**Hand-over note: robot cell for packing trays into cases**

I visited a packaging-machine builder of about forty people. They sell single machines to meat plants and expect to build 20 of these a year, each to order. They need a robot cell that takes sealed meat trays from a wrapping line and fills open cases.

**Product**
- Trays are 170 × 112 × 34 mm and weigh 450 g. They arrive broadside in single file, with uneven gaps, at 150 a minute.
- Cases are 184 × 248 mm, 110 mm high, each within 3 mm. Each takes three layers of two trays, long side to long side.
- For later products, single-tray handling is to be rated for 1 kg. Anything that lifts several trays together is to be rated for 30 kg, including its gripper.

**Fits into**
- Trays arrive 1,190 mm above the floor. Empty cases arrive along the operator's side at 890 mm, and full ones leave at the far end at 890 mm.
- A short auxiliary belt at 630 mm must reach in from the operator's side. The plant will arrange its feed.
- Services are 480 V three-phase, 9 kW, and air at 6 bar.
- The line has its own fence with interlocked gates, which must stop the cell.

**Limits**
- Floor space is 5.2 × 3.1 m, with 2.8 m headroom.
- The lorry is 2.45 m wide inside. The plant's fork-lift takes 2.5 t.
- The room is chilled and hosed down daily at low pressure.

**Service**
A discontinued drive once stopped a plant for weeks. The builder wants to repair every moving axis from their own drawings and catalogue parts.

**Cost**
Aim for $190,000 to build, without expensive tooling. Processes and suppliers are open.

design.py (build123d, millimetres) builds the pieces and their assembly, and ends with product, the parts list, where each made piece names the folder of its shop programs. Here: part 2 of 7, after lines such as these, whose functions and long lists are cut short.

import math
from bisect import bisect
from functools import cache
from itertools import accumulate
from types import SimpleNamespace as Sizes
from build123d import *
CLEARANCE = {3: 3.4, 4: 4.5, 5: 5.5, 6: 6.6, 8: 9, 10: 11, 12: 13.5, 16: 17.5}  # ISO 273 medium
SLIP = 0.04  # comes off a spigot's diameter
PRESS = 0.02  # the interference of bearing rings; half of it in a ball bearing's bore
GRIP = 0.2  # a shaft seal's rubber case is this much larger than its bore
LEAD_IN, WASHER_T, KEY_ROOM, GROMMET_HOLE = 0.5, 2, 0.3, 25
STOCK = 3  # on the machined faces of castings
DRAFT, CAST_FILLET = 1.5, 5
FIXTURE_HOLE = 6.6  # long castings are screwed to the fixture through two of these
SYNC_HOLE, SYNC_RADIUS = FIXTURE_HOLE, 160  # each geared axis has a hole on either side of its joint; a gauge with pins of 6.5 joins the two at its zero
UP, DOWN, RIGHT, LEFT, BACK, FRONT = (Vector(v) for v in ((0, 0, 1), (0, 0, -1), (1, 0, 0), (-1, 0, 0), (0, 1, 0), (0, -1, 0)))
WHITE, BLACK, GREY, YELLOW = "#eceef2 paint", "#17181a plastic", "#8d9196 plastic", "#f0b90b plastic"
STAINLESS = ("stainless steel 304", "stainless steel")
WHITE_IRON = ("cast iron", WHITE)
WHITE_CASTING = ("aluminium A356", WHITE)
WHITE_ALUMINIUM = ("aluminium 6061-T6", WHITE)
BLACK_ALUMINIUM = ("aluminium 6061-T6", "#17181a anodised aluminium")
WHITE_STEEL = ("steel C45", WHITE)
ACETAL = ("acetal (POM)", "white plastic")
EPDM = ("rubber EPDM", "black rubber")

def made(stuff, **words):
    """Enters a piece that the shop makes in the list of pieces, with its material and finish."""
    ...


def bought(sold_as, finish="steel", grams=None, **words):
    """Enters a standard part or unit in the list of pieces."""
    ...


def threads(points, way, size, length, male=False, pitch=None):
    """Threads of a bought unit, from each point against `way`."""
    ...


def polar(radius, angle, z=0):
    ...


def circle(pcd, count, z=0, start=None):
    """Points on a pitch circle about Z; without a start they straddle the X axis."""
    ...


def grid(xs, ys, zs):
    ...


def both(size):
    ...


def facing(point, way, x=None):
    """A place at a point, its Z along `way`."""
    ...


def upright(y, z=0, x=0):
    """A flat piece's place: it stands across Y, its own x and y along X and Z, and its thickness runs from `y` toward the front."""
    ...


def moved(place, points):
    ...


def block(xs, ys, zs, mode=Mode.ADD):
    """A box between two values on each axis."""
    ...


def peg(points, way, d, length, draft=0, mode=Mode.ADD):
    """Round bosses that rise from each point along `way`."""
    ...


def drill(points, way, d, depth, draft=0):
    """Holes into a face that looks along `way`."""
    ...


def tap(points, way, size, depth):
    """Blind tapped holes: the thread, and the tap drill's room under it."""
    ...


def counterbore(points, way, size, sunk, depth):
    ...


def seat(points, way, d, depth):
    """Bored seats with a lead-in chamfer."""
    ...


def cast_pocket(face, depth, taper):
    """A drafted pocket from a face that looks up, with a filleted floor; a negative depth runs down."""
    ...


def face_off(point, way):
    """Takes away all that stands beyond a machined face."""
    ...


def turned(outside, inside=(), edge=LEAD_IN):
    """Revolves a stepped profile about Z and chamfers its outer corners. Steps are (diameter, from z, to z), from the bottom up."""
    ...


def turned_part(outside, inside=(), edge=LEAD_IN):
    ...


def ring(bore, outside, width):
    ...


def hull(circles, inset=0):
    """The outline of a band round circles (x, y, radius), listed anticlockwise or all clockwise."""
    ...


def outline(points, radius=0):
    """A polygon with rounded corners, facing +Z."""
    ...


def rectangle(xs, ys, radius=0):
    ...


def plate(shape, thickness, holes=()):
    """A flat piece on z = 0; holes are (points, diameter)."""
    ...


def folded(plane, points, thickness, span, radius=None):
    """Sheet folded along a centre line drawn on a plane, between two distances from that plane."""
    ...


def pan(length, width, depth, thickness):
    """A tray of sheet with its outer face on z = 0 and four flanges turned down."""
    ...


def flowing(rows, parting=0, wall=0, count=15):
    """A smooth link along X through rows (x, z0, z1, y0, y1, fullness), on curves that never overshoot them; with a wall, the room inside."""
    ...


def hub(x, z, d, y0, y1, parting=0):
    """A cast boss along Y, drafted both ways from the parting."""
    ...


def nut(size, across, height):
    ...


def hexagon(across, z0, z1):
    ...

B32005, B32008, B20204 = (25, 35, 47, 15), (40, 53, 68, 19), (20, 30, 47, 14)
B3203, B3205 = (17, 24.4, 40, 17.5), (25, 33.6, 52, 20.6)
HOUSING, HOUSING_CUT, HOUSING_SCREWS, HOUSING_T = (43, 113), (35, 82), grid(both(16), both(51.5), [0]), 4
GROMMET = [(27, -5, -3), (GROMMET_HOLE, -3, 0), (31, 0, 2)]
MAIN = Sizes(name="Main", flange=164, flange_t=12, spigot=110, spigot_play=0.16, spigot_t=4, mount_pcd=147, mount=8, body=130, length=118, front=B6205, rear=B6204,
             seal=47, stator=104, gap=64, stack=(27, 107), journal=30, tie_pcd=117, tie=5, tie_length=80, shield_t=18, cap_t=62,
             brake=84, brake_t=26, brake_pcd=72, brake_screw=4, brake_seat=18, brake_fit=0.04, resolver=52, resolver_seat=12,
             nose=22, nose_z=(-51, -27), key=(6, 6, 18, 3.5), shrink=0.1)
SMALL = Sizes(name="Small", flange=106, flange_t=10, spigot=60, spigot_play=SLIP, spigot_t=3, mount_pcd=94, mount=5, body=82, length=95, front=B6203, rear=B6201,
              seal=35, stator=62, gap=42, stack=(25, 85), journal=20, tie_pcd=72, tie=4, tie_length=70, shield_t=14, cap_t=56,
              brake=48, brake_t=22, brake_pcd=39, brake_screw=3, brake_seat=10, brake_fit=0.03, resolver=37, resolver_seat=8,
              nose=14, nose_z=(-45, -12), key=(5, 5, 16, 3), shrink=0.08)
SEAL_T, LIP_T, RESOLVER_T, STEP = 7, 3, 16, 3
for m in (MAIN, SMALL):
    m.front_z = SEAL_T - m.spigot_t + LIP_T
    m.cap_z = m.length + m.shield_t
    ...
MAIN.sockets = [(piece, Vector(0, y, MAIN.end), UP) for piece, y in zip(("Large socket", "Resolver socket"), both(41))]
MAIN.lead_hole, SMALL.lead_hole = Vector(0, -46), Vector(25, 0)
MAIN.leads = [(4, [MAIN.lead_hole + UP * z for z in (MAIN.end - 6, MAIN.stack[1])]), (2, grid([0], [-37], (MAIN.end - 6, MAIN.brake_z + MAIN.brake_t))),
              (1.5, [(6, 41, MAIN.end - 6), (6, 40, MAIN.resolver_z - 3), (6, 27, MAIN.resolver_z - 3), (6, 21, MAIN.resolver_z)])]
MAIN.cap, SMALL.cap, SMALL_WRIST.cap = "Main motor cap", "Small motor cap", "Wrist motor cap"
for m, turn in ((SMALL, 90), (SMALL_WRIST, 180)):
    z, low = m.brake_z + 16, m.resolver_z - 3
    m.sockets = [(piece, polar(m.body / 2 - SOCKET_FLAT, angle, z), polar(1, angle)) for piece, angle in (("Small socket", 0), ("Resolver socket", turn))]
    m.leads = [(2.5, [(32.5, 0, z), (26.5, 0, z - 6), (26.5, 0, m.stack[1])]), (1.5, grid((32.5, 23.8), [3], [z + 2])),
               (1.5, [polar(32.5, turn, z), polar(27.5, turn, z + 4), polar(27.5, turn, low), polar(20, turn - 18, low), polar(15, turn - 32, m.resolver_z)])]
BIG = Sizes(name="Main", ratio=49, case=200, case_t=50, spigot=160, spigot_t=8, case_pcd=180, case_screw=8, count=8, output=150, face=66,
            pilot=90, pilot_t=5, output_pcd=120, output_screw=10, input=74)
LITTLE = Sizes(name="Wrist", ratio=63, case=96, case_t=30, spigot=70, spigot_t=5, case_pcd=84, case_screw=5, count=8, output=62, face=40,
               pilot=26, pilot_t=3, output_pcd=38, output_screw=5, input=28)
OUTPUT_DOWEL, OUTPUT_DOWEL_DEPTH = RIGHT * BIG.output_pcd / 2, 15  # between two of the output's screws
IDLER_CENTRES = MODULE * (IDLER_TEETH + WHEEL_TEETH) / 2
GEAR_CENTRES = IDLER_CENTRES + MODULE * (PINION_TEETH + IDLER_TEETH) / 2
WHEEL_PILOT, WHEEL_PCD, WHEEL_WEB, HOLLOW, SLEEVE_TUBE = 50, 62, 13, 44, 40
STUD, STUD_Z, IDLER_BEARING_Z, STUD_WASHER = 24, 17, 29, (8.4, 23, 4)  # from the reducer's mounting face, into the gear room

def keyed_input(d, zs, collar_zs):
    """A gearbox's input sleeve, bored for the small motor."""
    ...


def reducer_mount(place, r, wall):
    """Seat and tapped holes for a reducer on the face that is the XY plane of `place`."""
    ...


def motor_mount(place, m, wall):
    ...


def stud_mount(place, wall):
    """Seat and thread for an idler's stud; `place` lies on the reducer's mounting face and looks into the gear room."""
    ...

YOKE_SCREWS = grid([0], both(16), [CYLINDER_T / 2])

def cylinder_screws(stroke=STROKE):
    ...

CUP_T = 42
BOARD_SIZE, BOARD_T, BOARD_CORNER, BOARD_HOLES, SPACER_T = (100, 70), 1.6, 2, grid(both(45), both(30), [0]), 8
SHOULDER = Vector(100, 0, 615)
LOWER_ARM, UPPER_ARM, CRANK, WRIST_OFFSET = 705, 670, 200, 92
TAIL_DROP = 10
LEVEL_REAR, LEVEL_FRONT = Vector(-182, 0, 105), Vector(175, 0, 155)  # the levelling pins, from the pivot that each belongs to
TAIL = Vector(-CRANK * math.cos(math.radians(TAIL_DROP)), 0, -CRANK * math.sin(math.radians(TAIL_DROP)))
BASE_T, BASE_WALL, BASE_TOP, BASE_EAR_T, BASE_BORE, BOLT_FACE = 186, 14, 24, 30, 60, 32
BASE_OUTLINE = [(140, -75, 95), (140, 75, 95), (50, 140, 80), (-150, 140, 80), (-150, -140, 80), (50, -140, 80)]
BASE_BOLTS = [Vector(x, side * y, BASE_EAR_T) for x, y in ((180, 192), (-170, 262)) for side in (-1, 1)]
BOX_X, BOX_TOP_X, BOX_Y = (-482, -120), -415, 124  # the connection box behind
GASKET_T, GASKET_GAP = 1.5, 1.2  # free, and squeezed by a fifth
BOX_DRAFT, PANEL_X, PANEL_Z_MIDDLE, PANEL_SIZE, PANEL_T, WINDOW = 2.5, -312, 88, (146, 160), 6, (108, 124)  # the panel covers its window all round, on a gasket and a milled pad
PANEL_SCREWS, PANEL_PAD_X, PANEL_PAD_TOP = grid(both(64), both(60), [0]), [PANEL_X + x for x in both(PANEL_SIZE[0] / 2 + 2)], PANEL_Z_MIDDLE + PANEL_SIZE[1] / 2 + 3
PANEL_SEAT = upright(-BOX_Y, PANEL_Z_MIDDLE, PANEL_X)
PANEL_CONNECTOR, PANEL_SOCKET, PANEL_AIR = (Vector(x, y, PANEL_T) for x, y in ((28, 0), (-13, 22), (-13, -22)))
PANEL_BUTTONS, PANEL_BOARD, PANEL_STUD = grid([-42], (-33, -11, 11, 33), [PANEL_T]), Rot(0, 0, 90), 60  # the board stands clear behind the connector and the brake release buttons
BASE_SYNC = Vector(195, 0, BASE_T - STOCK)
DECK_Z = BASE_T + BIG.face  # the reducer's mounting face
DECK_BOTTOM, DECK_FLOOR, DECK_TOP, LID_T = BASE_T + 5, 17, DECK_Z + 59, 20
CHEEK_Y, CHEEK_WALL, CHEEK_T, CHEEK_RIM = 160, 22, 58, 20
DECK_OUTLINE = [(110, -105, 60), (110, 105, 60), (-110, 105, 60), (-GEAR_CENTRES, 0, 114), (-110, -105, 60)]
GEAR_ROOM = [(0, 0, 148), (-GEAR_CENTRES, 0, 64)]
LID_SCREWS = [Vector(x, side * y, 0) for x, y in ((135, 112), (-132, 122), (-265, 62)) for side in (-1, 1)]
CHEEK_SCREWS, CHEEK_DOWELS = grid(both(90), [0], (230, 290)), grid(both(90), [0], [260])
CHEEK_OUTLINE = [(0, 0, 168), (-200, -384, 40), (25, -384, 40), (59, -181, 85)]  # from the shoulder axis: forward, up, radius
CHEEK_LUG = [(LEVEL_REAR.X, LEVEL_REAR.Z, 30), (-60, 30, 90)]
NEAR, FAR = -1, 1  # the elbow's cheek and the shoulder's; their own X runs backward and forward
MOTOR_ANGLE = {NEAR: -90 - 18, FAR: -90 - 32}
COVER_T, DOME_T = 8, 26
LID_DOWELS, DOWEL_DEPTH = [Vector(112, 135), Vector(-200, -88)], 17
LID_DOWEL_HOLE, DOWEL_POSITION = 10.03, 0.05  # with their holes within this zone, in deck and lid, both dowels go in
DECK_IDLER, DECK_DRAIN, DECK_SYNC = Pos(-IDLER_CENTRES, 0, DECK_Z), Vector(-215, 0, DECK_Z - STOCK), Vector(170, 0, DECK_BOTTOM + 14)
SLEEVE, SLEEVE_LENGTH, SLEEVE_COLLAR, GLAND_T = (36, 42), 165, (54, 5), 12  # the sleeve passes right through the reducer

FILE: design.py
HARNESS = list(zip((9, 6, 7, 9, 6, 5, 9, 6, 5, 6), [*circle(25, 9), Vector()]))  # the lines through the first axis: diameter and place
LID_PLUG, COVER_PLUGS, ACCESS_HOLE = Vector(-112, 78), [Vector(0, -150), Vector(-90, -372), Vector(0, 110)], 26  # oil level, drain and breather

# Lower arm, along X from the shoulder. Rows: x, z0, z1, y0, y1, fullness
OUTPUT_Y = CHEEK_Y - BIG.face
LOWER_PARTING, LOWER_HUB, LOWER_HUB_Y, LOWER_HUB_WALL, LINK_WALL = -20, 200, 22, 24, 8
LOWER_ROWS = [(0, -96, 96, -88, 19, 4.5), (140, -76, 76, -84, 28, 4), (330, -64, 64, -76, 52, 4), (520, -58, 58, -76, 74, 4), (LOWER_ARM, -56, 56, -76, 76, 5)]
LOWER_FIXTURE, UPPER_FIXTURE = grid((SYNC_RADIUS, 420), [100], [0]), grid((230, 480), [100], [12])  # the first also takes the shoulder's gauge
HATCH, HATCH_PCD, HATCH_T, LOWER_NECK, UPPER_NECK = 142, 160, 3, 64, 48  # the necks carry the cores; the lower one is plugged, the upper one leads the lines and any water out at the wrist
HUB_MOUTH, HUB_DRAIN, WASHER_SEAT = HATCH + 2 * STOCK, 9, 26  # the drain looks down when the arm stands upright
# Four lines run to the wrist: power, resolver, tool signals and air, each with its diameter and place in the bundle. They cross the elbow outside, on the far side
BUNDLE = [(7, Vector(4, 4, 4)), (5, Vector(4, -4, -4)), (5, Vector(-4, 4, -4)), (6, Vector(-4, -4, 4))]
LINE_SEAT, LINE_EXIT, LOOP_Y = 46, Vector(485, LOWER_ROWS[3][3], 0), -155
ELBOW_PIVOT = Sizes(name="Elbow", bearing=B32008, ear=122, hub_y=50, gap_y=54, ear_y=80, depth=150, flange=92, flange_t=10, pilot=50, pcd=72, screw=8, screw_length=25)
WRIST_PIVOT = Sizes(name="Wrist", bearing=B32005, ear=88, hub_y=40, gap_y=44, ear_y=66, depth=112, flange=70, flange_t=8, pilot=32, pcd=54, screw=6, screw_length=20)
SHIM_T = 0.5  # each tapered bearing lies in grease behind a shaft seal

# Upper arm, along X from the elbow
PIN_LENGTH, PIN_THREAD = 40, 22  # ISO 7379, the pins of the rods
CRANK_PIN_LENGTH, CRANK_PIN_GRIP, NUT_FACE = 80, 83, 34  # the crank rod's pins pass through reamed bores, and nuts clamp their bearings and spacers
UPPER_HUB, TAIL_BOSS, TAIL_Y = 118, 62, OUTPUT_Y - 30 - PIN_LENGTH
UPPER_ROWS = [(TAIL.X, TAIL.Z - 28, TAIL.Z + 28, -21, 21, 3), (-100, -52, 32, -32, 32, 3), (0, -52, 55, -46, 46, 3.5), (130, -40, 64, -46, 46, 3.5), (300, -28, 64, -44, 44, 3.2),
              (450, -30, 52, -47, 47, 3.2), (560, -38, 43, -61, 61, 4.5), (UPPER_ARM, -40, 40, -62, 62, 5)]
TAIL_POCKET = [(-90, -11, 23), (-148, -23, 14)]
UPPER_ROOM = [(58, -48, 59, -46, 46, 3.5), UPPER_ROWS[3], UPPER_ROWS[4], UPPER_ROWS[5], (540, -36, 45, -52, 52, 3.5)]
LINE_ENTRY = Vector(175, UPPER_ROWS[3][3], 10)

# Linkage and wrist
CRANK_T, ROCKER_T, EYE, EYE_T, EYE_BORE, LINK_PIN = 30, 20, 66, 32, 41, 16
RING_GROOVE, RING_T, PIN_SPACER = (49.5, 1.85), 1.75, 28  # in a rod's eye the bearing lies between a lip and a retaining ring, with a seal on each side
ROCKER_CAP, ROCKER_CAP_T, ROCKER_CAP_SCREWS = 82, 7, circle(68, 4)
ROCKER_Y = -CHEEK_Y + PIN_LENGTH + ROCKER_T  # its inner face
HORN_Y, SPACER_LENGTH = ROCKER_Y + PIN_LENGTH, (PIN_LENGTH - B20204[3]) / 2
WRIST_MOTOR_Z, WRIST_REDUCER_Z, WRIST_BOTTOM, BARREL, WRIST_HUB, HORN = -95, -120, -148, 126, 72, 48
FLANGE, FLANGE_T, FLANGE_RECESS, FLANGE_SCREWS, FLANGE_PIN = 100, 25, (50, 6), circle(80, 6, start=0), Vector(0, 40)  # ISO 9409-1-80-6-M8
FLANGE_SUNK, WRIST_SYNC_Z = 11, WRIST_BOTTOM + 10
FLANGE_Z = WRIST_REDUCER_Z - LITTLE.face


def panel_window():
    return rectangle(*(both(size / 2) for size in WINDOW), 10)


def panel_outline():
    return rectangle(*(both(size / 2) for size in PANEL_SIZE), 5)


@cache
def arm_base_casting(cored=True):
    def shell(inset, z0, z1, mode):
        extrude(Pos(0, 0, z0) * hull(BASE_OUTLINE, inset), z1 - z0, taper=4, mode=mode)
        low = rectangle((BOX_X[0] + inset, BOX_X[1]), both(BOX_Y - inset), 30 - inset)
        high = rectangle((BOX_TOP_X + inset, BOX_X[1]), both(BOX_Y - inset - (z1 - 4 - z0) * math.tan(math.radians(BOX_DRAFT))), 30 - inset)
        loft([Pos(0, 0, z0) * low, Pos(0, 0, z1 - 4) * high], ruled=True, mode=mode)

    with BuildPart() as piece:
        shell(0, -STOCK, BASE_T - 3, Mode.ADD)
        fillet(piece.faces().sort_by(Axis.Z)[-1].edges(), 3)
        for bolt in BASE_BOLTS:
            extrude(Pos(0, 0, -STOCK) * hull([(bolt.X, bolt.Y, 38), (bolt.X * 0.6, bolt.Y * 0.45, 70)]), BASE_EAR_T + 2 * STOCK, taper=3)
        peg([(0, 0, BASE_T - 10)], UP, BIG.output + 20, 10 + STOCK, 5)
        pad = [Pos(0, 0, z) * rectangle((PANEL_PAD_X[0] - lean, PANEL_PAD_X[1] + 30), (-BOX_Y - STOCK - lean, BASE_WALL + 4 - BOX_Y)) for z, lean in ((-STOCK, 4), (PANEL_PAD_TOP, 0))]
        loft(pad, ruled=True)
        if cored:
            shell(BASE_WALL, -STOCK, BASE_T - BASE_TOP, Mode.SUBTRACT)
            extrude(PANEL_SEAT * Pos(0, 0, -30) * panel_window(), 40, mode=Mode.SUBTRACT)
    return piece.part


@made(WHITE_IRON)
def make_arm_base():
    with BuildPart() as piece:
        add(arm_base_casting())
        face_off((0, 0, 0), DOWN)
        face_off((0, 0, BASE_T), UP)
        seat([(0, 0, BASE_T)], UP, BIG.pilot, BIG.pilot_t + 1)
        drill([(0, 0, BASE_T)], UP, BASE_BORE, BASE_TOP)
        counterbore(circle(BIG.output_pcd, BIG.count, BASE_T - BASE_TOP), DOWN, BIG.output_screw, 2, BASE_TOP)
        drill([p + UP * STOCK for p in BASE_BOLTS], UP, BOLT_FACE, STOCK)
        drill(BASE_BOLTS, UP, CLEARANCE[16], BASE_EAR_T)
        block((PANEL_PAD_X[0] - 10, PANEL_PAD_X[1]), (-BOX_Y - 10, -BOX_Y), (0, BASE_T), Mode.SUBTRACT)
        tap(moved(PANEL_SEAT, PANEL_SCREWS), FRONT, 5, 10.5)
        drill([BASE_SYNC], UP, SYNC_HOLE, 12)
    return piece.part


def connector_cut(place):
    return place * rectangle(*(both(size / 2) for size in HOUSING_CUT), 1)


@made(STAINLESS)
def make_connector_panel():
    sheet = panel_outline() - connector_cut(Pos(PANEL_CONNECTOR.X, 0, 0))
    return plate(sheet, PANEL_T, [(PANEL_SCREWS, CLEARANCE[5]), ([PANEL_CONNECTOR + p for p in HOUSING_SCREWS], 4), ([PANEL_SOCKET], 20), ([PANEL_AIR], 10),
                                  (PANEL_BUTTONS, 16), (moved(PANEL_BOARD, BOARD_HOLES), 3)])


@made(EPDM)
def make_panel_gasket():
    return plate(panel_outline() - panel_window(), GASKET_T, [(PANEL_SCREWS, CLEARANCE[5])])


@bought("hexagon stand-off M3 x 60, male and female", "nickel", 11, threads=threads([(0, 0, 0)], UP, 3, 5, True) + threads([(0, 0, PANEL_STUD)], UP, 3, 8))
def make_board_stud():
    with BuildPart() as piece:
        hexagon(5.5, 0, PANEL_STUD)
        peg([(0, 0, 0)], DOWN, 3, 5)
        drill([(0, 0, PANEL_STUD)], UP, 3, 8)
    return piece.part


@cache
def deck_casting(cored=True):
    bottom, top = DECK_BOTTOM, DECK_TOP + STOCK
    with BuildPart() as piece:
        extrude(Pos(0, 0, bottom) * hull(DECK_OUTLINE), top - bottom, taper=1.2)
        cast_pocket(Pos(0, 0, top) * hull(GEAR_ROOM, -2), DECK_Z + DECK_FLOOR - top, 2)
        peg([DECK_IDLER.position + UP * DECK_FLOOR], UP, STUD + 16, CHEEK_WALL - DECK_FLOOR, 10)
        drill([(0, 0, DECK_Z + DECK_FLOOR)], UP, BIG.spigot - 2 * STOCK, DECK_FLOOR + STOCK, 2)
        if cored:
            cast_pocket(Pos(0, 0, bottom) * hull([(0, 0, 138), (-GEAR_CENTRES - 28, 0, 62)]), DECK_Z - STOCK - bottom, 3)
    return piece.part


@made(WHITE_IRON)
def make_deck():
    with BuildPart() as piece:
        add(deck_casting())
        face_off((0, 0, DECK_TOP), UP)
        drill([(0, 0, DECK_Z - STOCK)], DOWN, BIG.case + 12, STOCK)
        reducer_mount(facing((0, 0, DECK_Z), DOWN), BIG, DECK_FLOOR)
        stud_mount(DECK_IDLER, CHEEK_WALL)
        tap([p + UP * DECK_TOP for p in LID_SCREWS], UP, 8, 18)
        drill([p + UP * DECK_TOP for p in LID_DOWELS], UP, 10, DOWEL_DEPTH + 1)
        drill([DECK_DRAIN], DOWN, 16, DECK_FLOOR + STOCK)
        drill([DECK_SYNC], RIGHT, SYNC_HOLE, 12)
        for way in (FRONT, BACK):
            face_off(way * CHEEK_Y, way)
            tap([p + way * CHEEK_Y for p in CHEEK_SCREWS], way, 12, 22)
            drill([p + way * CHEEK_Y for p in CHEEK_DOWELS], way, 10, DOWEL_DEPTH + 1)
    return piece.part


@made(WHITE_ALUMINIUM)
def make_deck_lid():
    with BuildPart() as piece:
        extrude(hull(DECK_OUTLINE, 6), LID_T)
        motor_mount(Pos(-GEAR_CENTRES, 0, LID_T), MAIN, LID_T)
        seat([(0, 0, LID_T)], UP, SLEEVE[1], LID_T)
        drill([p + UP * LID_T for p in LID_SCREWS], UP, CLEARANCE[8], LID_T)
        drill(LID_DOWELS, DOWN, LID_DOWEL_HOLE, LID_T)
        drill([LID_PLUG], DOWN, 10, LID_T)
    return piece.part


@made(STAINLESS)
def make_cable_sleeve():
    return turned_part([(SLEEVE[1] - SLIP, -LID_T, 0), (SLEEVE_TUBE, -SLEEVE_LENGTH, -LID_T), (SLEEVE_COLLAR[0], 0, SLEEVE_COLLAR[1])], [(SLEEVE[0], -SLEEVE_LENGTH, SLEEVE_COLLAR[1])])


@bought("push-on rubber cable gland 54, with ten slit ways", "black rubber", 40, material="rubber EPDM")
def make_harness_gland():
    top = SLEEVE_COLLAR[1] + GLAND_T
    with BuildPart() as piece:
        turned([(SLEEVE_COLLAR[0] + 8, 0, top)], [(SLEEVE_COLLAR[0] - 1.5, 0, SLEEVE_COLLAR[1])], 0)
        for d, at in HARNESS:
            drill([at + UP * top], UP, d, GLAND_T)
    return piece.part


def handed(circles, hand):
    return [(hand * x, y, r) for x, y, r in circles]


def on_cheek(points, hand, z=0):
    """Points of the arm's side view, in a cheek's own frame."""
    return [Vector(hand * (p.X - SHOULDER.X), p.Z - SHOULDER.Z, z) for p in points]


def cheek_motor(hand):
    """The motor's place on a cheek's inner face; its X points away from the shoulder axis."""
    return facing(polar(GEAR_CENTRES, MOTOR_ANGLE[hand]), DOWN, polar(1, MOTOR_ANGLE[hand]))


def cheek_idler(hand):
    return Rot(0, 0, MOTOR_ANGLE[hand]) * Pos(IDLER_CENTRES, 0, 0)


def cover_screws(hand, z):
    rim = hull(handed(CHEEK_OUTLINE, hand), CHEEK_RIM / 2 + 1).outer_wire()
    return [rim.position_at(k / 10) + UP * z for k in range(10)]


@cache
def cheek_casting(hand):
    top = CHEEK_T + STOCK
    with BuildPart() as piece:
        extrude(Pos(0, 0, -STOCK) * hull(handed(CHEEK_OUTLINE, hand)), top + STOCK, taper=DRAFT)
        extrude(Pos(0, 0, -STOCK) * hull(handed(CHEEK_LUG, hand)), CHEEK_WALL + STOCK, taper=3)
        cast_pocket(Pos(0, 0, top) * hull(handed(CHEEK_OUTLINE, hand), CHEEK_RIM), CHEEK_WALL - top, 2)
        for centre, d in ((Vector(), BIG.spigot), (cheek_motor(hand).position, MAIN.spigot)):
            drill([centre + UP * CHEEK_WALL], UP, d - 2 * STOCK, CHEEK_WALL + STOCK, 2)
    return piece.part


def cheek(hand):
    with BuildPart() as piece:
        add(cheek_casting(hand))
        face_off((0, 0, 0), DOWN)
        face_off((0, 0, CHEEK_T), UP)
        reducer_mount(facing((0, 0, 0), DOWN), BIG, CHEEK_WALL)
        motor_mount(cheek_motor(hand), MAIN, CHEEK_WALL)
        stud_mount(cheek_idler(hand), CHEEK_WALL)
        drill([polar(SYNC_RADIUS, 90 if hand == FAR else -TAIL_DROP)], DOWN, SYNC_HOLE, 15)
        counterbore(on_cheek(CHEEK_SCREWS, hand, CHEEK_WALL), UP, 12, 1, CHEEK_WALL)
        drill(on_cheek(CHEEK_DOWELS, hand), DOWN, 10.02, CHEEK_WALL)
        tap(cover_screws(hand, CHEEK_T), UP, 6, 13)
        drill(on_cheek([SHOULDER + LEVEL_REAR], hand), DOWN, LINK_PIN if hand == FAR else ACCESS_HOLE, CHEEK_WALL)  # the key reaches the far cheek's pin through the near one
    return piece.part


@cache
def cover_casting(hand, cored=True):
    shape = handed(CHEEK_OUTLINE, hand)
    with BuildPart() as piece:
        extrude(Pos(0, 0, -STOCK) * hull(shape, 1.5), COVER_T + STOCK, taper=3)
        loft([Pos(0, 0, z) * hull(shape, inset) for z, inset in ((COVER_T, 18), (DOME_T - 4, 27), (DOME_T, 37))], ruled=True)
        if cored:
            loft([Pos(0, 0, z) * hull(shape, inset) for z, inset in ((-STOCK, 20), (DOME_T - COVER_T, 35))], ruled=True, mode=Mode.SUBTRACT)
    return piece.part


def cover_plugs(hand):
    return [Vector(hand * p.X, p.Y, DOME_T) for p in COVER_PLUGS]


def gear_cover(hand):
    with BuildPart() as piece:
        add(cover_casting(hand))
        face_off((0, 0, 0), DOWN)
        counterbore(cover_screws(hand, COVER_T), UP, 6, 1, COVER_T)
        drill(cover_plugs(hand), UP, 10, COVER_T)
    return piece.part


def cover_gasket(hand):
    shape = handed(CHEEK_OUTLINE, hand)
    return plate(hull(shape, 2) - hull(shape, CHEEK_RIM), GASKET_T, [(cover_screws(hand, 0), CLEARANCE[6])])


@made(WHITE_IRON)
def make_shoulder_cheek():
    return cheek(FAR)


@made(WHITE_IRON)
def make_elbow_cheek():
    return cheek(NEAR)


@made(WHITE_CASTING)
def make_shoulder_gear_cover():
    return gear_cover(FAR)


@made(WHITE_CASTING)
def make_elbow_gear_cover():
    return gear_cover(NEAR)


@made(("rubber NBR", "black rubber"))
def make_shoulder_gasket():
    return cover_gasket(FAR)


@made(("rubber NBR", "black rubber"))
def make_elbow_gasket():
    return cover_gasket(NEAR)


def fork_gap(length, pivot, parting=0):
    """The core between a fork's ears, with its print beyond them."""
    side = Plane.XZ.offset(-parting) * rectangle((length - pivot.depth, length + pivot.ear / 2 + 40), both(pivot.ear / 2 + 25), 10)
    extrude(side, pivot.gap_y + parting, taper=2)
    extrude(side, parting - pivot.gap_y, taper=2)


def fork_bores(length, pivot):
    for way in (FRONT, BACK):
        ear = facing(RIGHT * length + way * pivot.ear_y, way)
        drill([ear.position + way * STOCK], way, pivot.ear + 4, STOCK)
        seat([ear.position], way, pivot.pilot, pivot.ear_y - pivot.gap_y)
        drill(moved(ear, circle(pivot.pcd, 4)), way, pivot.screw, pivot.ear_y - pivot.gap_y)


def cast_bore(pivot):
    for way in (FRONT, BACK):
        drill([way * (pivot.hub_y + STOCK)], way, pivot.bearing[2] - 8 - 2 * STOCK, pivot.hub_y + STOCK, 2)


def pivot_bores(pivot, d):
    """Two seats back to back in a hub of diameter d, each for a bearing and its seal."""
    for way in (FRONT, BACK):
        drill([way * (pivot.hub_y + STOCK)], way, d + 2, STOCK)
        seat([way * pivot.hub_y], way, pivot.bearing[2] - PRESS, pivot.bearing[3] + SEAL_T)
    drill([BACK * pivot.hub_y], BACK, pivot.bearing[2] - 8, 2 * pivot.hub_y)


@cache
def lower_arm_skin():
    with BuildPart() as piece:
        add(flowing(LOWER_ROWS, LOWER_PARTING))
        hub(0, 0, LOWER_HUB, -OUTPUT_Y - STOCK, LOWER_HUB_Y + STOCK, LOWER_PARTING)
        hub(LOWER_ARM, 0, ELBOW_PIVOT.ear, *both(ELBOW_PIVOT.ear_y + STOCK), LOWER_PARTING)
    return piece.part


@cache
def lower_arm_core():
    with BuildPart() as piece:
        add(flowing([(40, -88, 88, -76, 18, 4), *LOWER_ROWS[1:4]], LOWER_PARTING, LINK_WALL))
        hub(0, 0, HATCH + 2 * STOCK + 24, LOWER_HUB_WALL - OUTPUT_Y - STOCK + 3, LOWER_HUB_Y - 16, LOWER_PARTING)
        peg([(0, LOWER_PARTING, 0)], BACK, HATCH, LOWER_HUB_Y - LOWER_PARTING + 45, DRAFT)
        peg([(LOWER_ROWS[3][0] - 20, 0, 0)], RIGHT, LOWER_NECK, 70)
        fork_gap(LOWER_ARM, ELBOW_PIVOT, LOWER_PARTING)
    return piece.part


@made(WHITE_CASTING)
def make_lower_arm():
    flange, hatch = facing(FRONT * OUTPUT_Y, FRONT), facing(BACK * LOWER_HUB_Y, BACK)
    with BuildPart() as piece:
        add(lower_arm_skin())
        add(lower_arm_core(), mode=Mode.SUBTRACT)
        face_off(flange.position, FRONT)
        seat([flange.position], FRONT, BIG.pilot, BIG.pilot_t + 1)
        screws = moved(flange, circle(BIG.output_pcd, BIG.count, -LOWER_HUB_WALL))
        drill(screws, BACK, CLEARANCE[BIG.output_screw], LOWER_HUB_WALL)
        drill(screws, BACK, WASHER_SEAT, 2)
        drill(moved(flange, [OUTPUT_DOWEL]), FRONT, 10.02, OUTPUT_DOWEL_DEPTH + 2)
        drill([hatch.position + BACK * STOCK], BACK, LOWER_HUB + 2, STOCK)
        drill([hatch.position], BACK, HUB_MOUTH, 17)
        drill(moved(hatch, circle(HATCH_PCD, 4)), BACK, 5, 16)
        fork_bores(LOWER_ARM, ELBOW_PIVOT)
        drill(LOWER_FIXTURE, BACK, FIXTURE_HOLE, 200)
        drill([LINE_EXIT + FRONT], FRONT, LINE_SEAT, 2 * LINK_WALL)
        drill([(-LOWER_HUB / 2, LOWER_PARTING, 0)], LEFT, HUB_DRAIN, 2 * LINK_WALL)
    return piece.part


@made(("aluminium 5052-H32", WHITE))
def make_hub_cover():
    return plate(Face(Wire.make_circle(HATCH_PCD / 2 + 9)), HATCH_T, [(circle(HATCH_PCD, 4), CLEARANCE[5]), ([(0, 0)], GROMMET_HOLE)])


@made(EPDM)
def make_hatch_gasket():
    """Under the lower arm's hub cover and the delta's hatch"""
    return plate(Face(Wire.make_circle(HATCH_PCD / 2 + 9)), GASKET_T, [(circle(HATCH_PCD, 4), CLEARANCE[5]), ([(0, 0)], HUB_MOUTH)])


def line_gland(steps, hand):
    with BuildPart() as piece:
        turned(steps, edge=0)
        for d, at in BUNDLE:
            drill([(at.X, hand * at.Z, steps[-1][2])], UP, d, steps[-1][2] - steps[0][1])
    return piece.part


@bought("sealing grommet for a 25 hole in 3 mm sheet, with four slit ways", "black rubber", 5, material="rubber EPDM")
def make_hub_gland():
    return line_gland(GROMMET, -1)


@bought("push-in rubber cable gland for a 46 hole, with four slit, gripping ways", "black rubber", 30, material="rubber EPDM")
def make_elbow_gland():
    return line_gland([(LINE_SEAT + 0.6, -LINK_WALL - 2, 0), (LINE_SEAT + 6, 0, 4)], 1)


@bought("ribbed rubber bung for a cast hole of 62 to 65", "black rubber", 35, material="rubber EPDM")
def make_neck_plug():
    return turned_part([(LOWER_NECK + 1.5, -16, 0), (LOWER_NECK + 8, 0, 3)], [(LOWER_NECK - 10, -16, -2)], 0)


@cache
def upper_arm_skin():
    with BuildPart() as piece:
        add(flowing(UPPER_ROWS, count=21))
        hub(TAIL.X, TAIL.Z, TAIL_BOSS, -TAIL_Y, TAIL_Y + STOCK)
        hub(0, 0, UPPER_HUB, *both(ELBOW_PIVOT.hub_y + STOCK))
        hub(UPPER_ARM, 0, WRIST_PIVOT.ear, *both(WRIST_PIVOT.ear_y + STOCK))
        cast_bore(ELBOW_PIVOT)
        for y, depth in ((-46, -38), (46, 38)):
            extrude(upright(y) * hull(TAIL_POCKET), depth, taper=4, mode=Mode.SUBTRACT)
    return piece.part


@cache
def upper_arm_core():
    with BuildPart() as piece:
        add(flowing(UPPER_ROOM, wall=LINK_WALL))
        peg([(LINE_ENTRY.X, 0, LINE_ENTRY.Z)], FRONT, LINE_SEAT - STOCK, 80, DRAFT)
        peg([(UPPER_ROOM[-1][0] - 20, 0, 4)], RIGHT, UPPER_NECK, 50)
        fork_gap(UPPER_ARM, WRIST_PIVOT)
    return piece.part


@made(WHITE_CASTING)
def make_upper_arm():
    with BuildPart() as piece:
        add(upper_arm_skin())
        add(upper_arm_core(), mode=Mode.SUBTRACT)
        pivot_bores(ELBOW_PIVOT, UPPER_HUB)
        drill([TAIL + BACK * (TAIL_Y + STOCK)], BACK, TAIL_BOSS + 2, STOCK)
        drill([TAIL + BACK * TAIL_Y], BACK, B20204[0], 2 * TAIL_Y)
        drill([TAIL + FRONT * TAIL_Y], FRONT, NUT_FACE, 2 * TAIL_Y + PIN_LENGTH - CRANK_PIN_GRIP)
        fork_bores(UPPER_ARM, WRIST_PIVOT)
        drill(UPPER_FIXTURE, BACK, FIXTURE_HOLE, 200)
        drill([LINE_ENTRY + FRONT], FRONT, LINE_SEAT, 2 * LINK_WALL)
    return piece.part


def pin_seats(pivot, rocker=False):
    """The ground seats of a pivot pin: its tapered bearing's, the pilot on which the seal runs, and the rocker's."""
    reach, shoulder = pivot.ear_y + SHIM_T - pivot.hub_y + SEAL_T, LIP_T - ROCKER_Y - pivot.ear_y - SHIM_T
    return [(pivot.bearing[0] + PRESS, -reach - pivot.bearing[3], -reach), (pivot.pilot - SLIP, -reach, 0)] + [(B3205[0] + PRESS / 2, shoulder, shoulder + B3205[3] - 0.5)] * rocker


def pivot_pin(pivot, rocker=False):
    """A flanged pin through a fork's ear into one bearing; with the rocker's journal outside it, if asked."""
    seats = pin_seats(pivot, rocker)
    steps = [(pivot.flange, 0, pivot.flange_t)] + [(B3205[1] - 1.6, pivot.flange_t, seats[-1][1])] * rocker
    with BuildPart() as piece:
        turned(seats + steps)
        drill(circle(pivot.pcd, 4, pivot.flange_t), UP, CLEARANCE[pivot.screw], pivot.flange_t)
        if rocker:
            tap([(0, 0, seats[-1][2])], UP, 6, 13)
    return piece.part


def pivot_shim(pivot):
    """Its thickness is chosen at assembly, and sets the preload of the tapered bearings."""
    return plate(Face(Wire.make_circle(pivot.flange / 2)), SHIM_T, [([(0, 0)], pivot.pilot + 0.6), (circle(pivot.pcd, 4), CLEARANCE[pivot.screw])])


@made(STAINLESS)
def make_elbow_shim():
    return pivot_shim(ELBOW_PIVOT)


@made(STAINLESS)
def make_wrist_shim():
    return pivot_shim(WRIST_PIVOT)


@bought("radial shaft seal 50 x 68 x 7, with dust lip", "black rubber", 18, material="rubber FKM")
def make_elbow_seal():
    return ring(ELBOW_PIVOT.pilot - SLIP, ELBOW_PIVOT.bearing[2] + GRIP, SEAL_T)


@bought("radial shaft seal 32 x 47 x 7, with dust lip", "black rubber", 10, material="rubber FKM")
def make_wrist_seal():
    return ring(WRIST_PIVOT.pilot - SLIP, WRIST_PIVOT.bearing[2] + GRIP, SEAL_T)


@made(WHITE_STEEL)
def make_elbow_pin():
    return pivot_pin(ELBOW_PIVOT)


@made(WHITE_STEEL)
def make_rocker_pin():
    return pivot_pin(ELBOW_PIVOT, rocker=True)


@made(WHITE_STEEL)
def make_wrist_pin():
    return pivot_pin(WRIST_PIVOT)


@made(WHITE_STEEL)
def make_crank():
    with BuildPart() as piece:
        extrude(hull([(0, 0, BIG.output / 2 + 2), (CRANK, 0, 30)]), CRANK_T)
        seat([(0, 0, 0)], DOWN, BIG.pilot, BIG.pilot_t + 1)
        counterbore(circle(BIG.output_pcd, BIG.count, CRANK_T), UP, BIG.output_screw, 11, CRANK_T)
        drill([(CRANK, 0, CRANK_T)], UP, B20204[0], CRANK_T)
        drill([(SYNC_RADIUS, 0, CRANK_T)], UP, SYNC_HOLE, CRANK_T)
    return piece.part


@made(WHITE_ALUMINIUM)
def make_rocker():
    pins = [(p.X, p.Z, ROCKER_T) for p in (LEVEL_FRONT, LEVEL_REAR)]
    with BuildPart() as piece:
        extrude(hull([(0, 0, 44), *((x, y, 24) for x, y, _ in pins)]), ROCKER_T)
        extrude(hull([(0, 66, 18), (85, 118, 12), (-85, 96, 12)]), ROCKER_T, mode=Mode.SUBTRACT)
        seat([(0, 0, ROCKER_T)], UP, B3205[2] - PRESS, ROCKER_T - LIP_T)
        drill([(0, 0, ROCKER_T)], UP, B3205[2] - 8, ROCKER_T)
        tap([p + UP * ROCKER_T for p in ROCKER_CAP_SCREWS], UP, 5, 12)
        drill(pins, UP, LINK_PIN, ROCKER_T)
    return piece.part


@made(WHITE_ALUMINIUM)
def make_rocker_cap():
    """It clamps the bearing's outer ring, and stays 0.2 clear of the rocker."""
    with BuildPart() as piece:
        turned([(ROCKER_CAP, 0.2, ROCKER_CAP_T)], [(B3205[2] + 0.1, 0, LIP_T + B3205[3] - ROCKER_T), (B3205[2] - 8, 0, ROCKER_CAP_T)])
        drill(ROCKER_CAP_SCREWS, DOWN, CLEARANCE[5], ROCKER_CAP_T)
    return piece.part


@cache
def rod_casting(length):
    with BuildPart() as piece:
        add(flowing([(0, -26, 26, -9, 9, 3), (70, -16, 16, -10, 10, 2.6), (length / 2, -15, 15, -10.5, 10.5, 2.4), (length - 70, -16, 16, -10, 10, 2.6), (length, -26, 26, -9, 9, 3)], count=21))
        for x in (0, length):
            hub(x, 0, EYE, *both(EYE_T / 2 + STOCK))
    return piece.part


def rod_fixture(length):
    return grid((60, length - 60), [EYE_T / 2], [0])


def link_rod(length, grooved=True):
    with BuildPart() as piece:
        add(rod_casting(length))
        face_off(BACK * EYE_T / 2, BACK)
        face_off(FRONT * EYE_T / 2, FRONT)
        eyes = lambda y: grid((0, length), [y], [0])
        drill(rod_fixture(length), BACK, FIXTURE_HOLE, EYE_T)
        seat(eyes(EYE_T / 2), BACK, B20204[2] - PRESS, (EYE_T + B20204[3]) / 2)
        seat(eyes(-EYE_T / 2), FRONT, B20204[2] - PRESS, SEAL_T)
        drill(eyes(EYE_T / 2), BACK, EYE_BORE, EYE_T)
        if grooved:
            drill(eyes(B20204[3] / 2), FRONT, *RING_GROOVE)
    return piece.part


@made(WHITE_CASTING)
def make_long_rod():
    return link_rod(LOWER_ARM)


@made(WHITE_CASTING)
def make_short_rod():
    return link_rod(UPPER_ARM)


@made(STAINLESS)
def make_pin_spacer():
    return turned_part([(PIN_SPACER, 0, SPACER_LENGTH)], [(B20204[0] + 0.1, 0, SPACER_LENGTH)], 0.3)


@bought("radial shaft seal 28 x 47 x 7, with dust lip", "black rubber", 11, material="rubber FKM")
def make_rod_seal():
    return ring(PIN_SPACER, B20204[2] + GRIP, SEAL_T)


@bought("spiral retaining ring for a 47 bore, in the groove of DIN 472", "stainless steel", 5, material="spring steel", flexible=True)
def make_retaining_ring():
    with BuildPart() as piece:
        add(ring(RING_GROOVE[0] - 7, RING_GROOVE[0], RING_T))
        block((0, RING_GROOVE[0]), both(5), (0, RING_T), Mode.SUBTRACT)
    return piece.part


def shoulder_screw(length):
    with BuildPart() as piece:
        turned([(LINK_PIN, -length - PIN_THREAD, -length), (B20204[0] - 0.02, -length, 0), (30, 0, 14)], edge=0)
        extrude(Pos(0, 0, 14) * outline(circle(11.6, 6)), -8, mode=Mode.SUBTRACT)
    return piece.part


@bought("shoulder screw ISO 7379 20 x 40, M16", WHITE, 190, threads=threads([(0, 0, -PIN_LENGTH)], UP, LINK_PIN, PIN_THREAD, True))
def make_link_pin():
    return shoulder_screw(PIN_LENGTH)


@bought("shoulder screw ISO 7379 20 x 80, M16, class 12.9", WHITE, 290, threads=threads([(0, 0, -CRANK_PIN_LENGTH)], UP, LINK_PIN, PIN_THREAD, True))
def make_crank_pin():
    return shoulder_screw(CRANK_PIN_LENGTH)


@bought("ISO4032 M16", "zinc steel")
def make_crank_pin_nut():
    return nut(LINK_PIN, 24, 14.8)


@cache
def wrist_casting():
    web = [(0, 0, 33), (2, -90, 22), (36, -124, 22)]
    horn = [(LEVEL_FRONT.X, LEVEL_FRONT.Z, 22), (170, -60, 22), (150, -122, 24), (182, -62, 22)]
    with BuildPart() as piece:
        peg([(WRIST_OFFSET, 0, WRIST_BOTTOM - 2 * STOCK)], UP, BARREL, WRIST_MOTOR_Z - WRIST_BOTTOM + 4 * STOCK)
        for z, way in ((WRIST_BOTTOM, DOWN), (WRIST_MOTOR_Z, UP)):
            for side in (FRONT, BACK):
                face_off(UP * z + way * (STOCK + 1), way + side * math.tan(math.radians(DRAFT)))
        for way in (1, -1):
            extrude(Plane.XZ * hull(web[:2]), way * 30, taper=3)
            extrude(Plane.XZ * hull(web[1:]), way * 28, taper=3)
            extrude(Plane.XZ * hull([horn[0], (174, -70, 25)]), way * 16, taper=3)
            extrude(Plane.XZ * hull([(174, -78, 22), horn[2]]), way * 18, taper=3)
        hub(0, 0, WRIST_HUB, *both(WRIST_PIVOT.hub_y + STOCK))
        hub(LEVEL_FRONT.X, LEVEL_FRONT.Z, HORN, HORN_Y - STOCK, 20)
        cast_bore(WRIST_PIVOT)
    return piece.part

@cache
def wrist_core():
    return turned_part([(LITTLE.case - 2, WRIST_BOTTOM - 30, WRIST_REDUCER_Z - STOCK), (SMALL.spigot - 2 * STOCK, WRIST_REDUCER_Z - STOCK, WRIST_MOTOR_Z + 30)], edge=2).translate(RIGHT * WRIST_OFFSET)


def motor_saddle():
    """What is milled across the barrel for the motor's flange, in the side view."""
    return rectangle([WRIST_OFFSET + x for x in both(SMALL.flange / 2 + 9.5)], (WRIST_MOTOR_Z, WRIST_MOTOR_Z + 24), 8.5)


@made(WHITE_CASTING)
def make_wrist_housing():
    axis = RIGHT * WRIST_OFFSET
    with BuildPart() as piece:
        add(wrist_casting())
        pivot_bores(WRIST_PIVOT, WRIST_HUB)
        drill([LEVEL_FRONT + BACK * (HORN_Y - STOCK)], FRONT, HORN + 2, STOCK)
        tap([LEVEL_FRONT + BACK * HORN_Y], FRONT, LINK_PIN, PIN_THREAD + 4)
        face_off(UP * WRIST_BOTTOM, DOWN)
        drill([axis + UP * WRIST_BOTTOM], DOWN, LITTLE.case + 4, WRIST_REDUCER_Z - WRIST_BOTTOM)
        seat([axis + UP * WRIST_REDUCER_Z], DOWN, LITTLE.spigot, LITTLE.spigot_t + 1)
        tap([axis + p for p in circle(LITTLE.case_pcd, LITTLE.count, WRIST_REDUCER_Z)], DOWN, LITTLE.case_screw, 13)
        extrude(upright(BARREL) * motor_saddle(), 2 * BARREL, mode=Mode.SUBTRACT)
        drill([axis + UP * WRIST_MOTOR_Z], UP, SMALL.spigot, WRIST_MOTOR_Z - WRIST_REDUCER_Z)
        drill([axis + p for p in circle(SMALL.mount_pcd, 4, WRIST_MOTOR_Z)], UP, SMALL.mount, WRIST_MOTOR_Z - WRIST_REDUCER_Z)
        drill([axis + BACK * BARREL / 2 + UP * WRIST_SYNC_Z], BACK, SYNC_HOLE, 8)
    return piece.part


def flange_blank():
    return turned_part([(FLANGE, 0, FLANGE_T)], [(LITTLE.pilot, 0, LITTLE.pilot_t + 1), (FLANGE_RECESS[0], FLANGE_T - FLANGE_RECESS[1], FLANGE_T)])


@made(BLACK_ALUMINIUM)
def make_tool_flange():
    with BuildPart() as piece:
        add(flange_blank())
        counterbore(circle(LITTLE.output_pcd, LITTLE.count, FLANGE_T), UP, LITTLE.output_screw, FLANGE_SUNK, FLANGE_T)
        tap([p + UP * FLANGE_T for p in FLANGE_SCREWS], UP, 8, 16)
        drill([FLANGE_PIN + UP * FLANGE_T], UP, 8.02, 11)
        drill([(0, -FLANGE / 2, FLANGE_T / 2)], FRONT, SYNC_HOLE, 8)
    return piece.part


# ---------------------------------------------------------------- Layer tool: a box with two sliding cup plates inside
TOOL_SIZE, TOOL_T, TOOL_WINDOW = (400, 310, 135), 3, 70
# It takes four trays, two by two, from two neighbouring lanes. Each plate carries one case's pair, with two cups on each tray.
TRAY, LANE_PITCH = (170, 112, 34), 120
CARRIER_Z, CUP_PLATE, CUP_PLATE_T, CUP_STEM, STEM_THREAD = -100, (120, 160), 20, 53, 33
TOOL_CUPS, CUP_PLATE_SCREWS = grid(both(42), both(LANE_PITCH / 2), [0]), grid(both(20), both(22), [0])
CUP_PLATE_X = -68  # from the yoke
YOKE_X = TRAY[0] / 2 - CUP_PLATE_X
CUP_REACH = CUP_T + CUP_STEM + CUP_PLATE_T - CARRIER_Z  # the lips stand 80 below the box, and set the lowest of three layers on the floor of a case
TOOL_SLIDES = [Rot(0, 0, turn) * facing((YOKE_X, 0, -TOOL_T), DOWN) for turn in (0, 180)]
EJECTOR_SCREWS, TOOL_CABLE_HOLE = grid(both(32), [0], [0]), Vector(0, -100, 0)
ADAPTER, ADAPTER_T, ADAPTER_PLAY, TOOL_PIN_LENGTH, TOOL_PIN_COLLAR = 96, 8, 0.3, 20, 12  # spigot and pin stand on one machined plate inside the box, and pass the sheet with play
EJECTOR_Y, TOOL_VALVE_Y, EJECTOR = 132, -66, (84, 32, 32)
TOOL_VALVES = [(piece, facing((0, y, -TOOL_T), DOWN)) for piece, y in (("Vacuum ejector", -EJECTOR_Y), ("Vacuum ejector", EJECTOR_Y), ("Tool valve", TOOL_VALVE_Y))]


@made(STAINLESS)
def make_tool_box():
    length, width, depth = TOOL_SIZE
    with BuildPart() as piece:
        pan(length, width, depth, TOOL_T)
        drill(grid((-125, 0, 125), [-width / 2], [-depth / 2]), FRONT, TOOL_WINDOW, width)
        drill(grid([length / 2], both(85), [-depth / 2]), RIGHT, TOOL_WINDOW, length)
        drill([(0, 0, 0)], UP, FLANGE_RECESS[0] + ADAPTER_PLAY, TOOL_T)
        drill([-FLANGE_PIN], UP, TOOL_PIN_COLLAR + ADAPTER_PLAY, TOOL_T)
        drill(FLANGE_SCREWS, UP, CLEARANCE[8], TOOL_T)
        drill([TOOL_CABLE_HOLE], UP, GROMMET_HOLE, TOOL_T)
        drill([(p.X, p.Y, 0) for slide in TOOL_SLIDES for p in moved(slide, cylinder_screws())] + [(p.X, p.Y, 0) for _, at in TOOL_VALVES for p in moved(at, EJECTOR_SCREWS)], UP, CLEARANCE[5], TOOL_T)
    return piece.part


def adapter_blank():
    low = -TOOL_T - ADAPTER_T
    return turned_part([(ADAPTER, low, -TOOL_T), (FLANGE_RECESS[0] - SLIP, -TOOL_T, FLANGE_RECESS[1] - 1)], [(FLANGE_RECESS[0] - 14, low, FLANGE_RECESS[1])])


@made(STAINLESS)
def make_tool_spigot():
    with BuildPart() as piece:
        add(adapter_blank())
        drill([p + DOWN * TOOL_T for p in FLANGE_SCREWS], UP, CLEARANCE[8], ADAPTER_T)
        drill([DOWN * TOOL_T - FLANGE_PIN], UP, 7.98, ADAPTER_T)
    return piece.part


@bought("relieved (diamond) locating pin 8 x 20 with collar, stainless", "stainless steel", 6, material="stainless steel 304")
def make_tool_pin():
    """Its two lands clock the tool; toward the spigot it is cut away, and takes an error of 0.08 in their spacing. Its collar is shut in between adapter and flange."""
    with BuildPart() as piece:
        turned([(8, 0, TOOL_PIN_LENGTH), (TOOL_PIN_COLLAR, ADAPTER_T, ADAPTER_T + TOOL_T - 0.3)])
        relief = rectangle(both(5), both(5)) - outline([(-5, 0), (0, -3.2), (5, 0), (0, 3.2)], 0.5)
        extrude(Pos(0, 0, ADAPTER_T + TOOL_T) * relief, TOOL_PIN_LENGTH, mode=Mode.SUBTRACT)
    return piece.part


@made(STAINLESS)
def make_cup_carrier():
    """In the cylinder's frame, which hangs upside down."""
    shelf = -CARRIER_Z - TOOL_T
    with BuildPart() as piece:
        folded(Plane.XZ, [(TOOL_T / 2, 4), (TOOL_T / 2, shelf - TOOL_T / 2), (CUP_PLATE_X - 32, shelf - TOOL_T / 2)], TOOL_T, both(36))
        drill(YOKE_SCREWS, LEFT, CLEARANCE[6], TOOL_T)
        drill([p + Vector(CUP_PLATE_X, 0, shelf) for p in CUP_PLATE_SCREWS], UP, CLEARANCE[5], TOOL_T)
    return piece.part


@made(ACETAL)
def make_cup_plate():
    return plate(rectangle(both(CUP_PLATE[0] / 2), both(CUP_PLATE[1] / 2), 20), CUP_PLATE_T, [(TOOL_CUPS, CLEARANCE[10]), (CUP_PLATE_SCREWS, CLEARANCE[5])])


def valve_block():
    return plate(rectangle(both(EJECTOR[0] / 2), both(EJECTOR[1] / 2), 4), EJECTOR[2], [(EJECTOR_SCREWS, CLEARANCE[5])])


@bought("vacuum ejector with 24 V valves, blow-off and vacuum switch", BLACK, 210)
def make_vacuum_ejector():
    return valve_block()


@bought("5/2 valve, 24 V, on a base that passes air and signals on", BLACK, 190)
def make_tool_valve():
    return valve_block()


@bought("ISO4032 M10", "stainless steel")
def make_stem_nut():
    return nut(10, 16, 8.4)


@bought("cup stem: bulkhead M10 for 4 mm tube, with M10 socket", "nickel", 57, threads=threads([(0, 0, STEM_THREAD)], UP, 10, STEM_THREAD, True) + threads([(0, 0, -CUP_STEM)], DOWN, 10, 12))
def make_cup_stem():
    with BuildPart() as piece:
        turned([(14, -CUP_STEM, 0), (10, 0, STEM_THREAD)], edge=0)
        hexagon(17, -6, 0)
        drill([(0, 0, -CUP_STEM)], DOWN, 10, 12)
        drill([(0, 0, STEM_THREAD)], UP, 4.2, STEM_THREAD + CUP_STEM)
    return piece.part


# ---------------------------------------------------------------- Delta robot
# Its own frame lies at the height of the shoulder axes, with X along the first arm.
DELTA_AT, DELTA_TURN = Vector(650, 770, 2060), 240
DELTA_POSE = Vector(675, 810, 1310)  # the middle of the moving plate
DELTA_RADIUS, DELTA_ARM, DELTA_ROD, PLATE_RADIUS, BALL_Y, BALL = 200, 350, 800, 60, 50, 16
DELTA_RANGE, DELTA_RATIO = (-45, 100), 30
THIRDS = [Rot(0, 0, 120 * k) for k in range(3)]
GEARBOX_Y, GEARBOX_FACE, GEARBOX_PCD, GEARBOX_PILOT, HUB_NECK = 100, 50, 34, 20, 47
HUB_DOWEL, HUB_DOWEL_DEPTH, HUB_SUNK = RIGHT * GEARBOX_PCD / 2, 8, 17
# The head is sealed: gaskets on the bowl's rim and under lid and hatch, and on each hub's neck a V-ring, whose lip runs on a milled face of the bowl. Condensate leaves by a plug in the floor
V_RING, V_RING_T, V_RING_FACE, V_RING_Y = 57, 7, 62, 38
CORNER = math.degrees(math.atan2(GEARBOX_Y, DELTA_RADIUS))
HEAD_Z, HEAD_T, DELTA_LID_T, BOWL_Z, COVER_WALL = 115, 20, 178, -125, 7
GEARBOX_SCREWS = grid(both(48), both(34), [0])
BOWL_LOBE = [(128, -42), (128, 30), (272, 30), (272, 166), (130, 166)]
BOWL_SCREW, LID_SCREW = Vector(55, 132), polar(186, CORNER - 60)
MOUNT_AT, MOUNT_SIZE, MOUNT_SCREWS = Rot(0, 0, CORNER) * Pos(307, 0, 0), (30, 110, 85), grid([0], both(38), [0])
LID_WALL, DELTA_HATCH_T = 9, 6  # the board and its plugs are reached through a hatch; for a motor the lid lifts off between the bearers
DELTA_CONNECTOR, DELTA_SOCKETS = Pos(-22, 0, DELTA_HATCH_T), grid([30], both(28), [DELTA_HATCH_T])  # power; signals and fourth axis
DELTA_BUTTONS, BUTTON_LEAD_HOLE, DELTA_SYNC = circle(60, 3, BOWL_Z), Vector(0, -62), 36  # the brakes are released from below
ARM_TUBE, ARM_TUBE_X, HUB_WIDTH, ELBOW_Y, ELBOW_SOCKET, ELBOW_WEB, ELBOW_STEP = 36, (48, 306), 46, 33, 42, 18, -40
ROD_TUBE, ROD_SOCKET, ROD_END_T, CUP, CUP_DEPTH, ANCHOR_X, ANCHOR_EYE = 12, (48, 76), 16, 20, 11, 41, 9
MOVING_T, SWIVEL_Z, SWIVEL_PCD, SWIVEL_SCREWS, PICKER_T = 20, -24, 58, circle(20, 4), 20
PICKER_CUPS, PICKER_END, PICKER_BORE, PICKER_BORE_Z, SWIVEL_T = grid(both(40), [0], [0]), 54, 5, 5, 42
O_RING, O_RING_SEAT = (9, 1.5), 1.2  # bore and cord; the seat squeezes it by a fifth
SWIVEL_HOLE = polar(190, CORNER + 72)
GEARBOX = "right-angle planetary gearbox size 80 with flange output, 30:1, 110 N m"
BALL_JOINT = "ball joint: stainless stud M8 with ball 16 and its plastic bearing cup"
SWIVEL = "hollow servo actuator size 8 with encoder and rotary air passage, 30:1, 24 V, 0.75 N m"


def thrice(points):
    return [p for third in THIRDS for p in moved(third, [Vector(p) for p in points])]


def inset(points, by):
    """An anticlockwise polygon with each side moved inward."""
    normals = [UP.cross((b - a).normalized()) for a, b in zip(points, points[1:] + points[:1])]
    return [p + (a + b) * (by / (1 + a.dot(b))) for p, a, b in zip(points, normals[-1:] + normals, normals)]


def head_outline(short, long, radius):
    """The three-cornered head: its short sides, at the motors, and its long sides, by their distances from the middle."""
    half = (2 * long - short) / math.sqrt(3)
    return outline(thrice(moved(Rot(0, 0, CORNER), grid([short], both(half), [0]))), radius)


@made(BLACK_ALUMINIUM)
def make_delta_base_plate():
    with BuildPart() as piece:
        extrude(head_outline(324, 214, 12), HEAD_T)
        for third in THIRDS:
            motor = third * Pos(DELTA_RADIUS, GEARBOX_Y, HEAD_T)
            motor_mount(motor, SMALL, HEAD_T)
            drill(moved(motor, GEARBOX_SCREWS), UP, 8, HEAD_T)
            drill(moved(third * MOUNT_AT * Pos(0, 0, HEAD_T), MOUNT_SCREWS), UP, 10, HEAD_T)
        drill(thrice([BOWL_SCREW, LID_SCREW]), DOWN, CLEARANCE[8], HEAD_T)
        tap([p + UP * HEAD_T for p in BOARD_HOLES], UP, 3, 9)
        drill([SWIVEL_HOLE], DOWN, 12, HEAD_T)
        drill([BUTTON_LEAD_HOLE], DOWN, 14, HEAD_T)
    return piece.part


@cache
def delta_lid_casting(cored=True):
    with BuildPart() as room:
        extrude(Pos(0, 0, -STOCK) * head_outline(290 - COVER_WALL, 206 - COVER_WALL, 28), DELTA_LID_T + STOCK - LID_WALL, taper=1.2)
        fillet(room.faces().sort_by(Axis.Z)[-1].edges(), 8)
        peg([p + UP * DELTA_LID_T for p in thrice([LID_SCREW * 1.02])], DOWN, 42, DELTA_LID_T + STOCK, 1.5, Mode.SUBTRACT)
    with BuildPart() as piece:
        extrude(Pos(0, 0, -STOCK) * head_outline(290, 206, 35), DELTA_LID_T + STOCK, taper=1.2)
        fillet(piece.faces().sort_by(Axis.Z)[-1].edges(), 15)
        if cored:
            add(room.part, mode=Mode.SUBTRACT)
    return piece.part


@made(WHITE_CASTING)
def make_delta_lid():
    with BuildPart() as piece:
        add(delta_lid_casting())
        face_off((0, 0, GASKET_GAP), DOWN)
        tap(thrice([LID_SCREW + UP * GASKET_GAP]), DOWN, 8, 18)
        drill([UP * DELTA_LID_T], UP, HATCH, LID_WALL)
        drill(circle(HATCH_PCD, 4, DELTA_LID_T), UP, 5, LID_WALL)
    return piece.part


def rim_gasket(outside, inside, screws):
    """A band along a cast rim, with an eye at each screw."""
    with BuildSketch() as shape:
        add(outside - inside)
        for p in screws:
            add(Pos(p) * Face(Wire.make_circle(18)) & outside)
    return plate(shape.face(), GASKET_T, [(screws, CLEARANCE[8])])


@made(EPDM)
def make_lid_gasket():
    return rim_gasket(head_outline(290, 206, 35), head_outline(290 - COVER_WALL, 206 - COVER_WALL, 28), thrice([LID_SCREW]))


@made(EPDM)
def make_bowl_gasket():
    return rim_gasket(*(outline(inset(thrice(BOWL_LOBE), by), 22) for by in (0, COVER_WALL)), thrice([BOWL_SCREW]))


@made(STAINLESS)
def make_delta_hatch():
    sheet = Face(Wire.make_circle(HATCH_PCD / 2 + 9)) - connector_cut(Pos(DELTA_CONNECTOR.position.X, 0, 0))
    return plate(sheet, DELTA_HATCH_T, [(circle(HATCH_PCD, 4), CLEARANCE[5]), (moved(DELTA_CONNECTOR, HOUSING_SCREWS), 4), (DELTA_SOCKETS[:1], 20), (DELTA_SOCKETS[1:], 16)])


@cache
def delta_bowl_casting(cored=True):
    def skin(wall):
        levels = [(HEAD_Z + STOCK, 0), (-48, 7), (BOWL_Z + 14, 24), (BOWL_Z + wall, 33)]
        return Solid.make_loft([(Pos(0, 0, z) * outline(inset(thrice(BOWL_LOBE), by + wall), 22)).outer_wire() for z, by in levels], ruled=True)

    with BuildPart() as room:
        add(skin(COVER_WALL))
        peg([p + UP * BOWL_Z for p in thrice([BOWL_SCREW + BACK * 3])], UP, 44, HEAD_Z + STOCK - BOWL_Z, 1.5, Mode.SUBTRACT)
    with BuildPart() as piece:
        add(skin(0))
        if cored:
            add(room.part, mode=Mode.SUBTRACT)
    return piece.part


@made(WHITE_CASTING)
def make_delta_bowl():
    with BuildPart() as piece:
        add(delta_bowl_casting())
        face_off((0, 0, HEAD_Z - GASKET_GAP), UP)
        tap(thrice([BOWL_SCREW + UP * (HEAD_Z - GASKET_GAP)]), UP, 8, 18)
        for third in THIRDS:
            wall, way = moved(third, [Vector(DELTA_RADIUS, 30), FRONT])
            drill([wall], way, V_RING_FACE, V_RING_Y - 30)
            drill([wall], way, HUB_NECK + 3, 20)
            drill(moved(third, [Vector(DELTA_RADIUS + DELTA_SYNC, 30)]), way, SYNC_HOLE, 8.5)  # blind
        drill(DELTA_BUTTONS, DOWN, 16, COVER_WALL)
        drill([UP * BOWL_Z], DOWN, 10, COVER_WALL)
    return piece.part


@bought("V-ring seal VA-45, stretched onto the shaft, fitted width 7", "black rubber", 6, material="rubber FKM")
def make_hub_seal():
    """Its lip lies on z = 0, and is drawn a little into the face that it presses on."""
    bore, back = HUB_NECK / 2 - 0.55, V_RING / 2
    with BuildPart() as piece:
        revolve(Plane.XZ * outline([(bore, 2), (back - 1, -0.2), (back, -0.2), (back, 0.6), (bore + 2, 2.8), (back, 2.8), (back - 1, V_RING_T), (bore, V_RING_T)]), Axis.Z)
    return piece.part


@made(STAINLESS)
def make_delta_mount():
    with BuildPart() as piece:
        extrude(rectangle(both(MOUNT_SIZE[0] / 2), both(MOUNT_SIZE[1] / 2)), MOUNT_SIZE[2])
        counterbore([p + UP * MOUNT_SIZE[2] for p in MOUNT_SCREWS], UP, 10, 20, MOUNT_SIZE[2])
        tap([(0, 0, MOUNT_SIZE[2])], UP, 16, 38)
    return piece.part


@bought(GEARBOX, "blackened steel", 5200)
def make_delta_gearbox_case():
    """In the arm's frame: the output looks along -Y, the input up."""
    top = Vector(0, GEARBOX_Y, HEAD_Z)
    with BuildPart() as piece:
        block(both(40), (GEARBOX_Y - 40, GEARBOX_Y + 40), both(40))
        peg([(0, GEARBOX_FACE + 2, 0)], BACK, 78, 10)
        peg([top], DOWN, 74, HEAD_Z - 30)
        block(both(58), (GEARBOX_Y - 46, GEARBOX_Y + 46), (HEAD_Z - 14, HEAD_Z))
        peg([top], UP, SMALL.spigot - SLIP, 4)
        drill([top + p for p in GEARBOX_SCREWS], UP, CLEARANCE[8], 14)
        drill([top + UP * 4], UP, 30.1, HEAD_Z - 27)
        drill([(0, GEARBOX_Y, 70.05)], UP, 40.1, 20.1)
        drill([(0, GEARBOX_FACE, 0)], FRONT, 62.1, 35)
        drill([(0, GEARBOX_FACE + 9.95, 0)], FRONT, 68.1, 10.1)
    return piece.part


@bought(GEARBOX, "steel", 900, threads=threads(circle(GEARBOX_PCD, 6), UP, 6, 15))
def make_delta_gearbox_output():
    with BuildPart() as piece:
        turned([(62, -34.9, 0), (68, -20, -10), (GEARBOX_PILOT - SLIP, 0, 3)])
        drill(circle(GEARBOX_PCD, 6), UP, 6, 16)
        drill([HUB_DOWEL], UP, 6, HUB_DOWEL_DEPTH)
    return piece.part


@bought(GEARBOX, "steel", 350)
def make_delta_gearbox_input():
    return keyed_input(30, (31.1, HEAD_Z - 1), (50, 70))
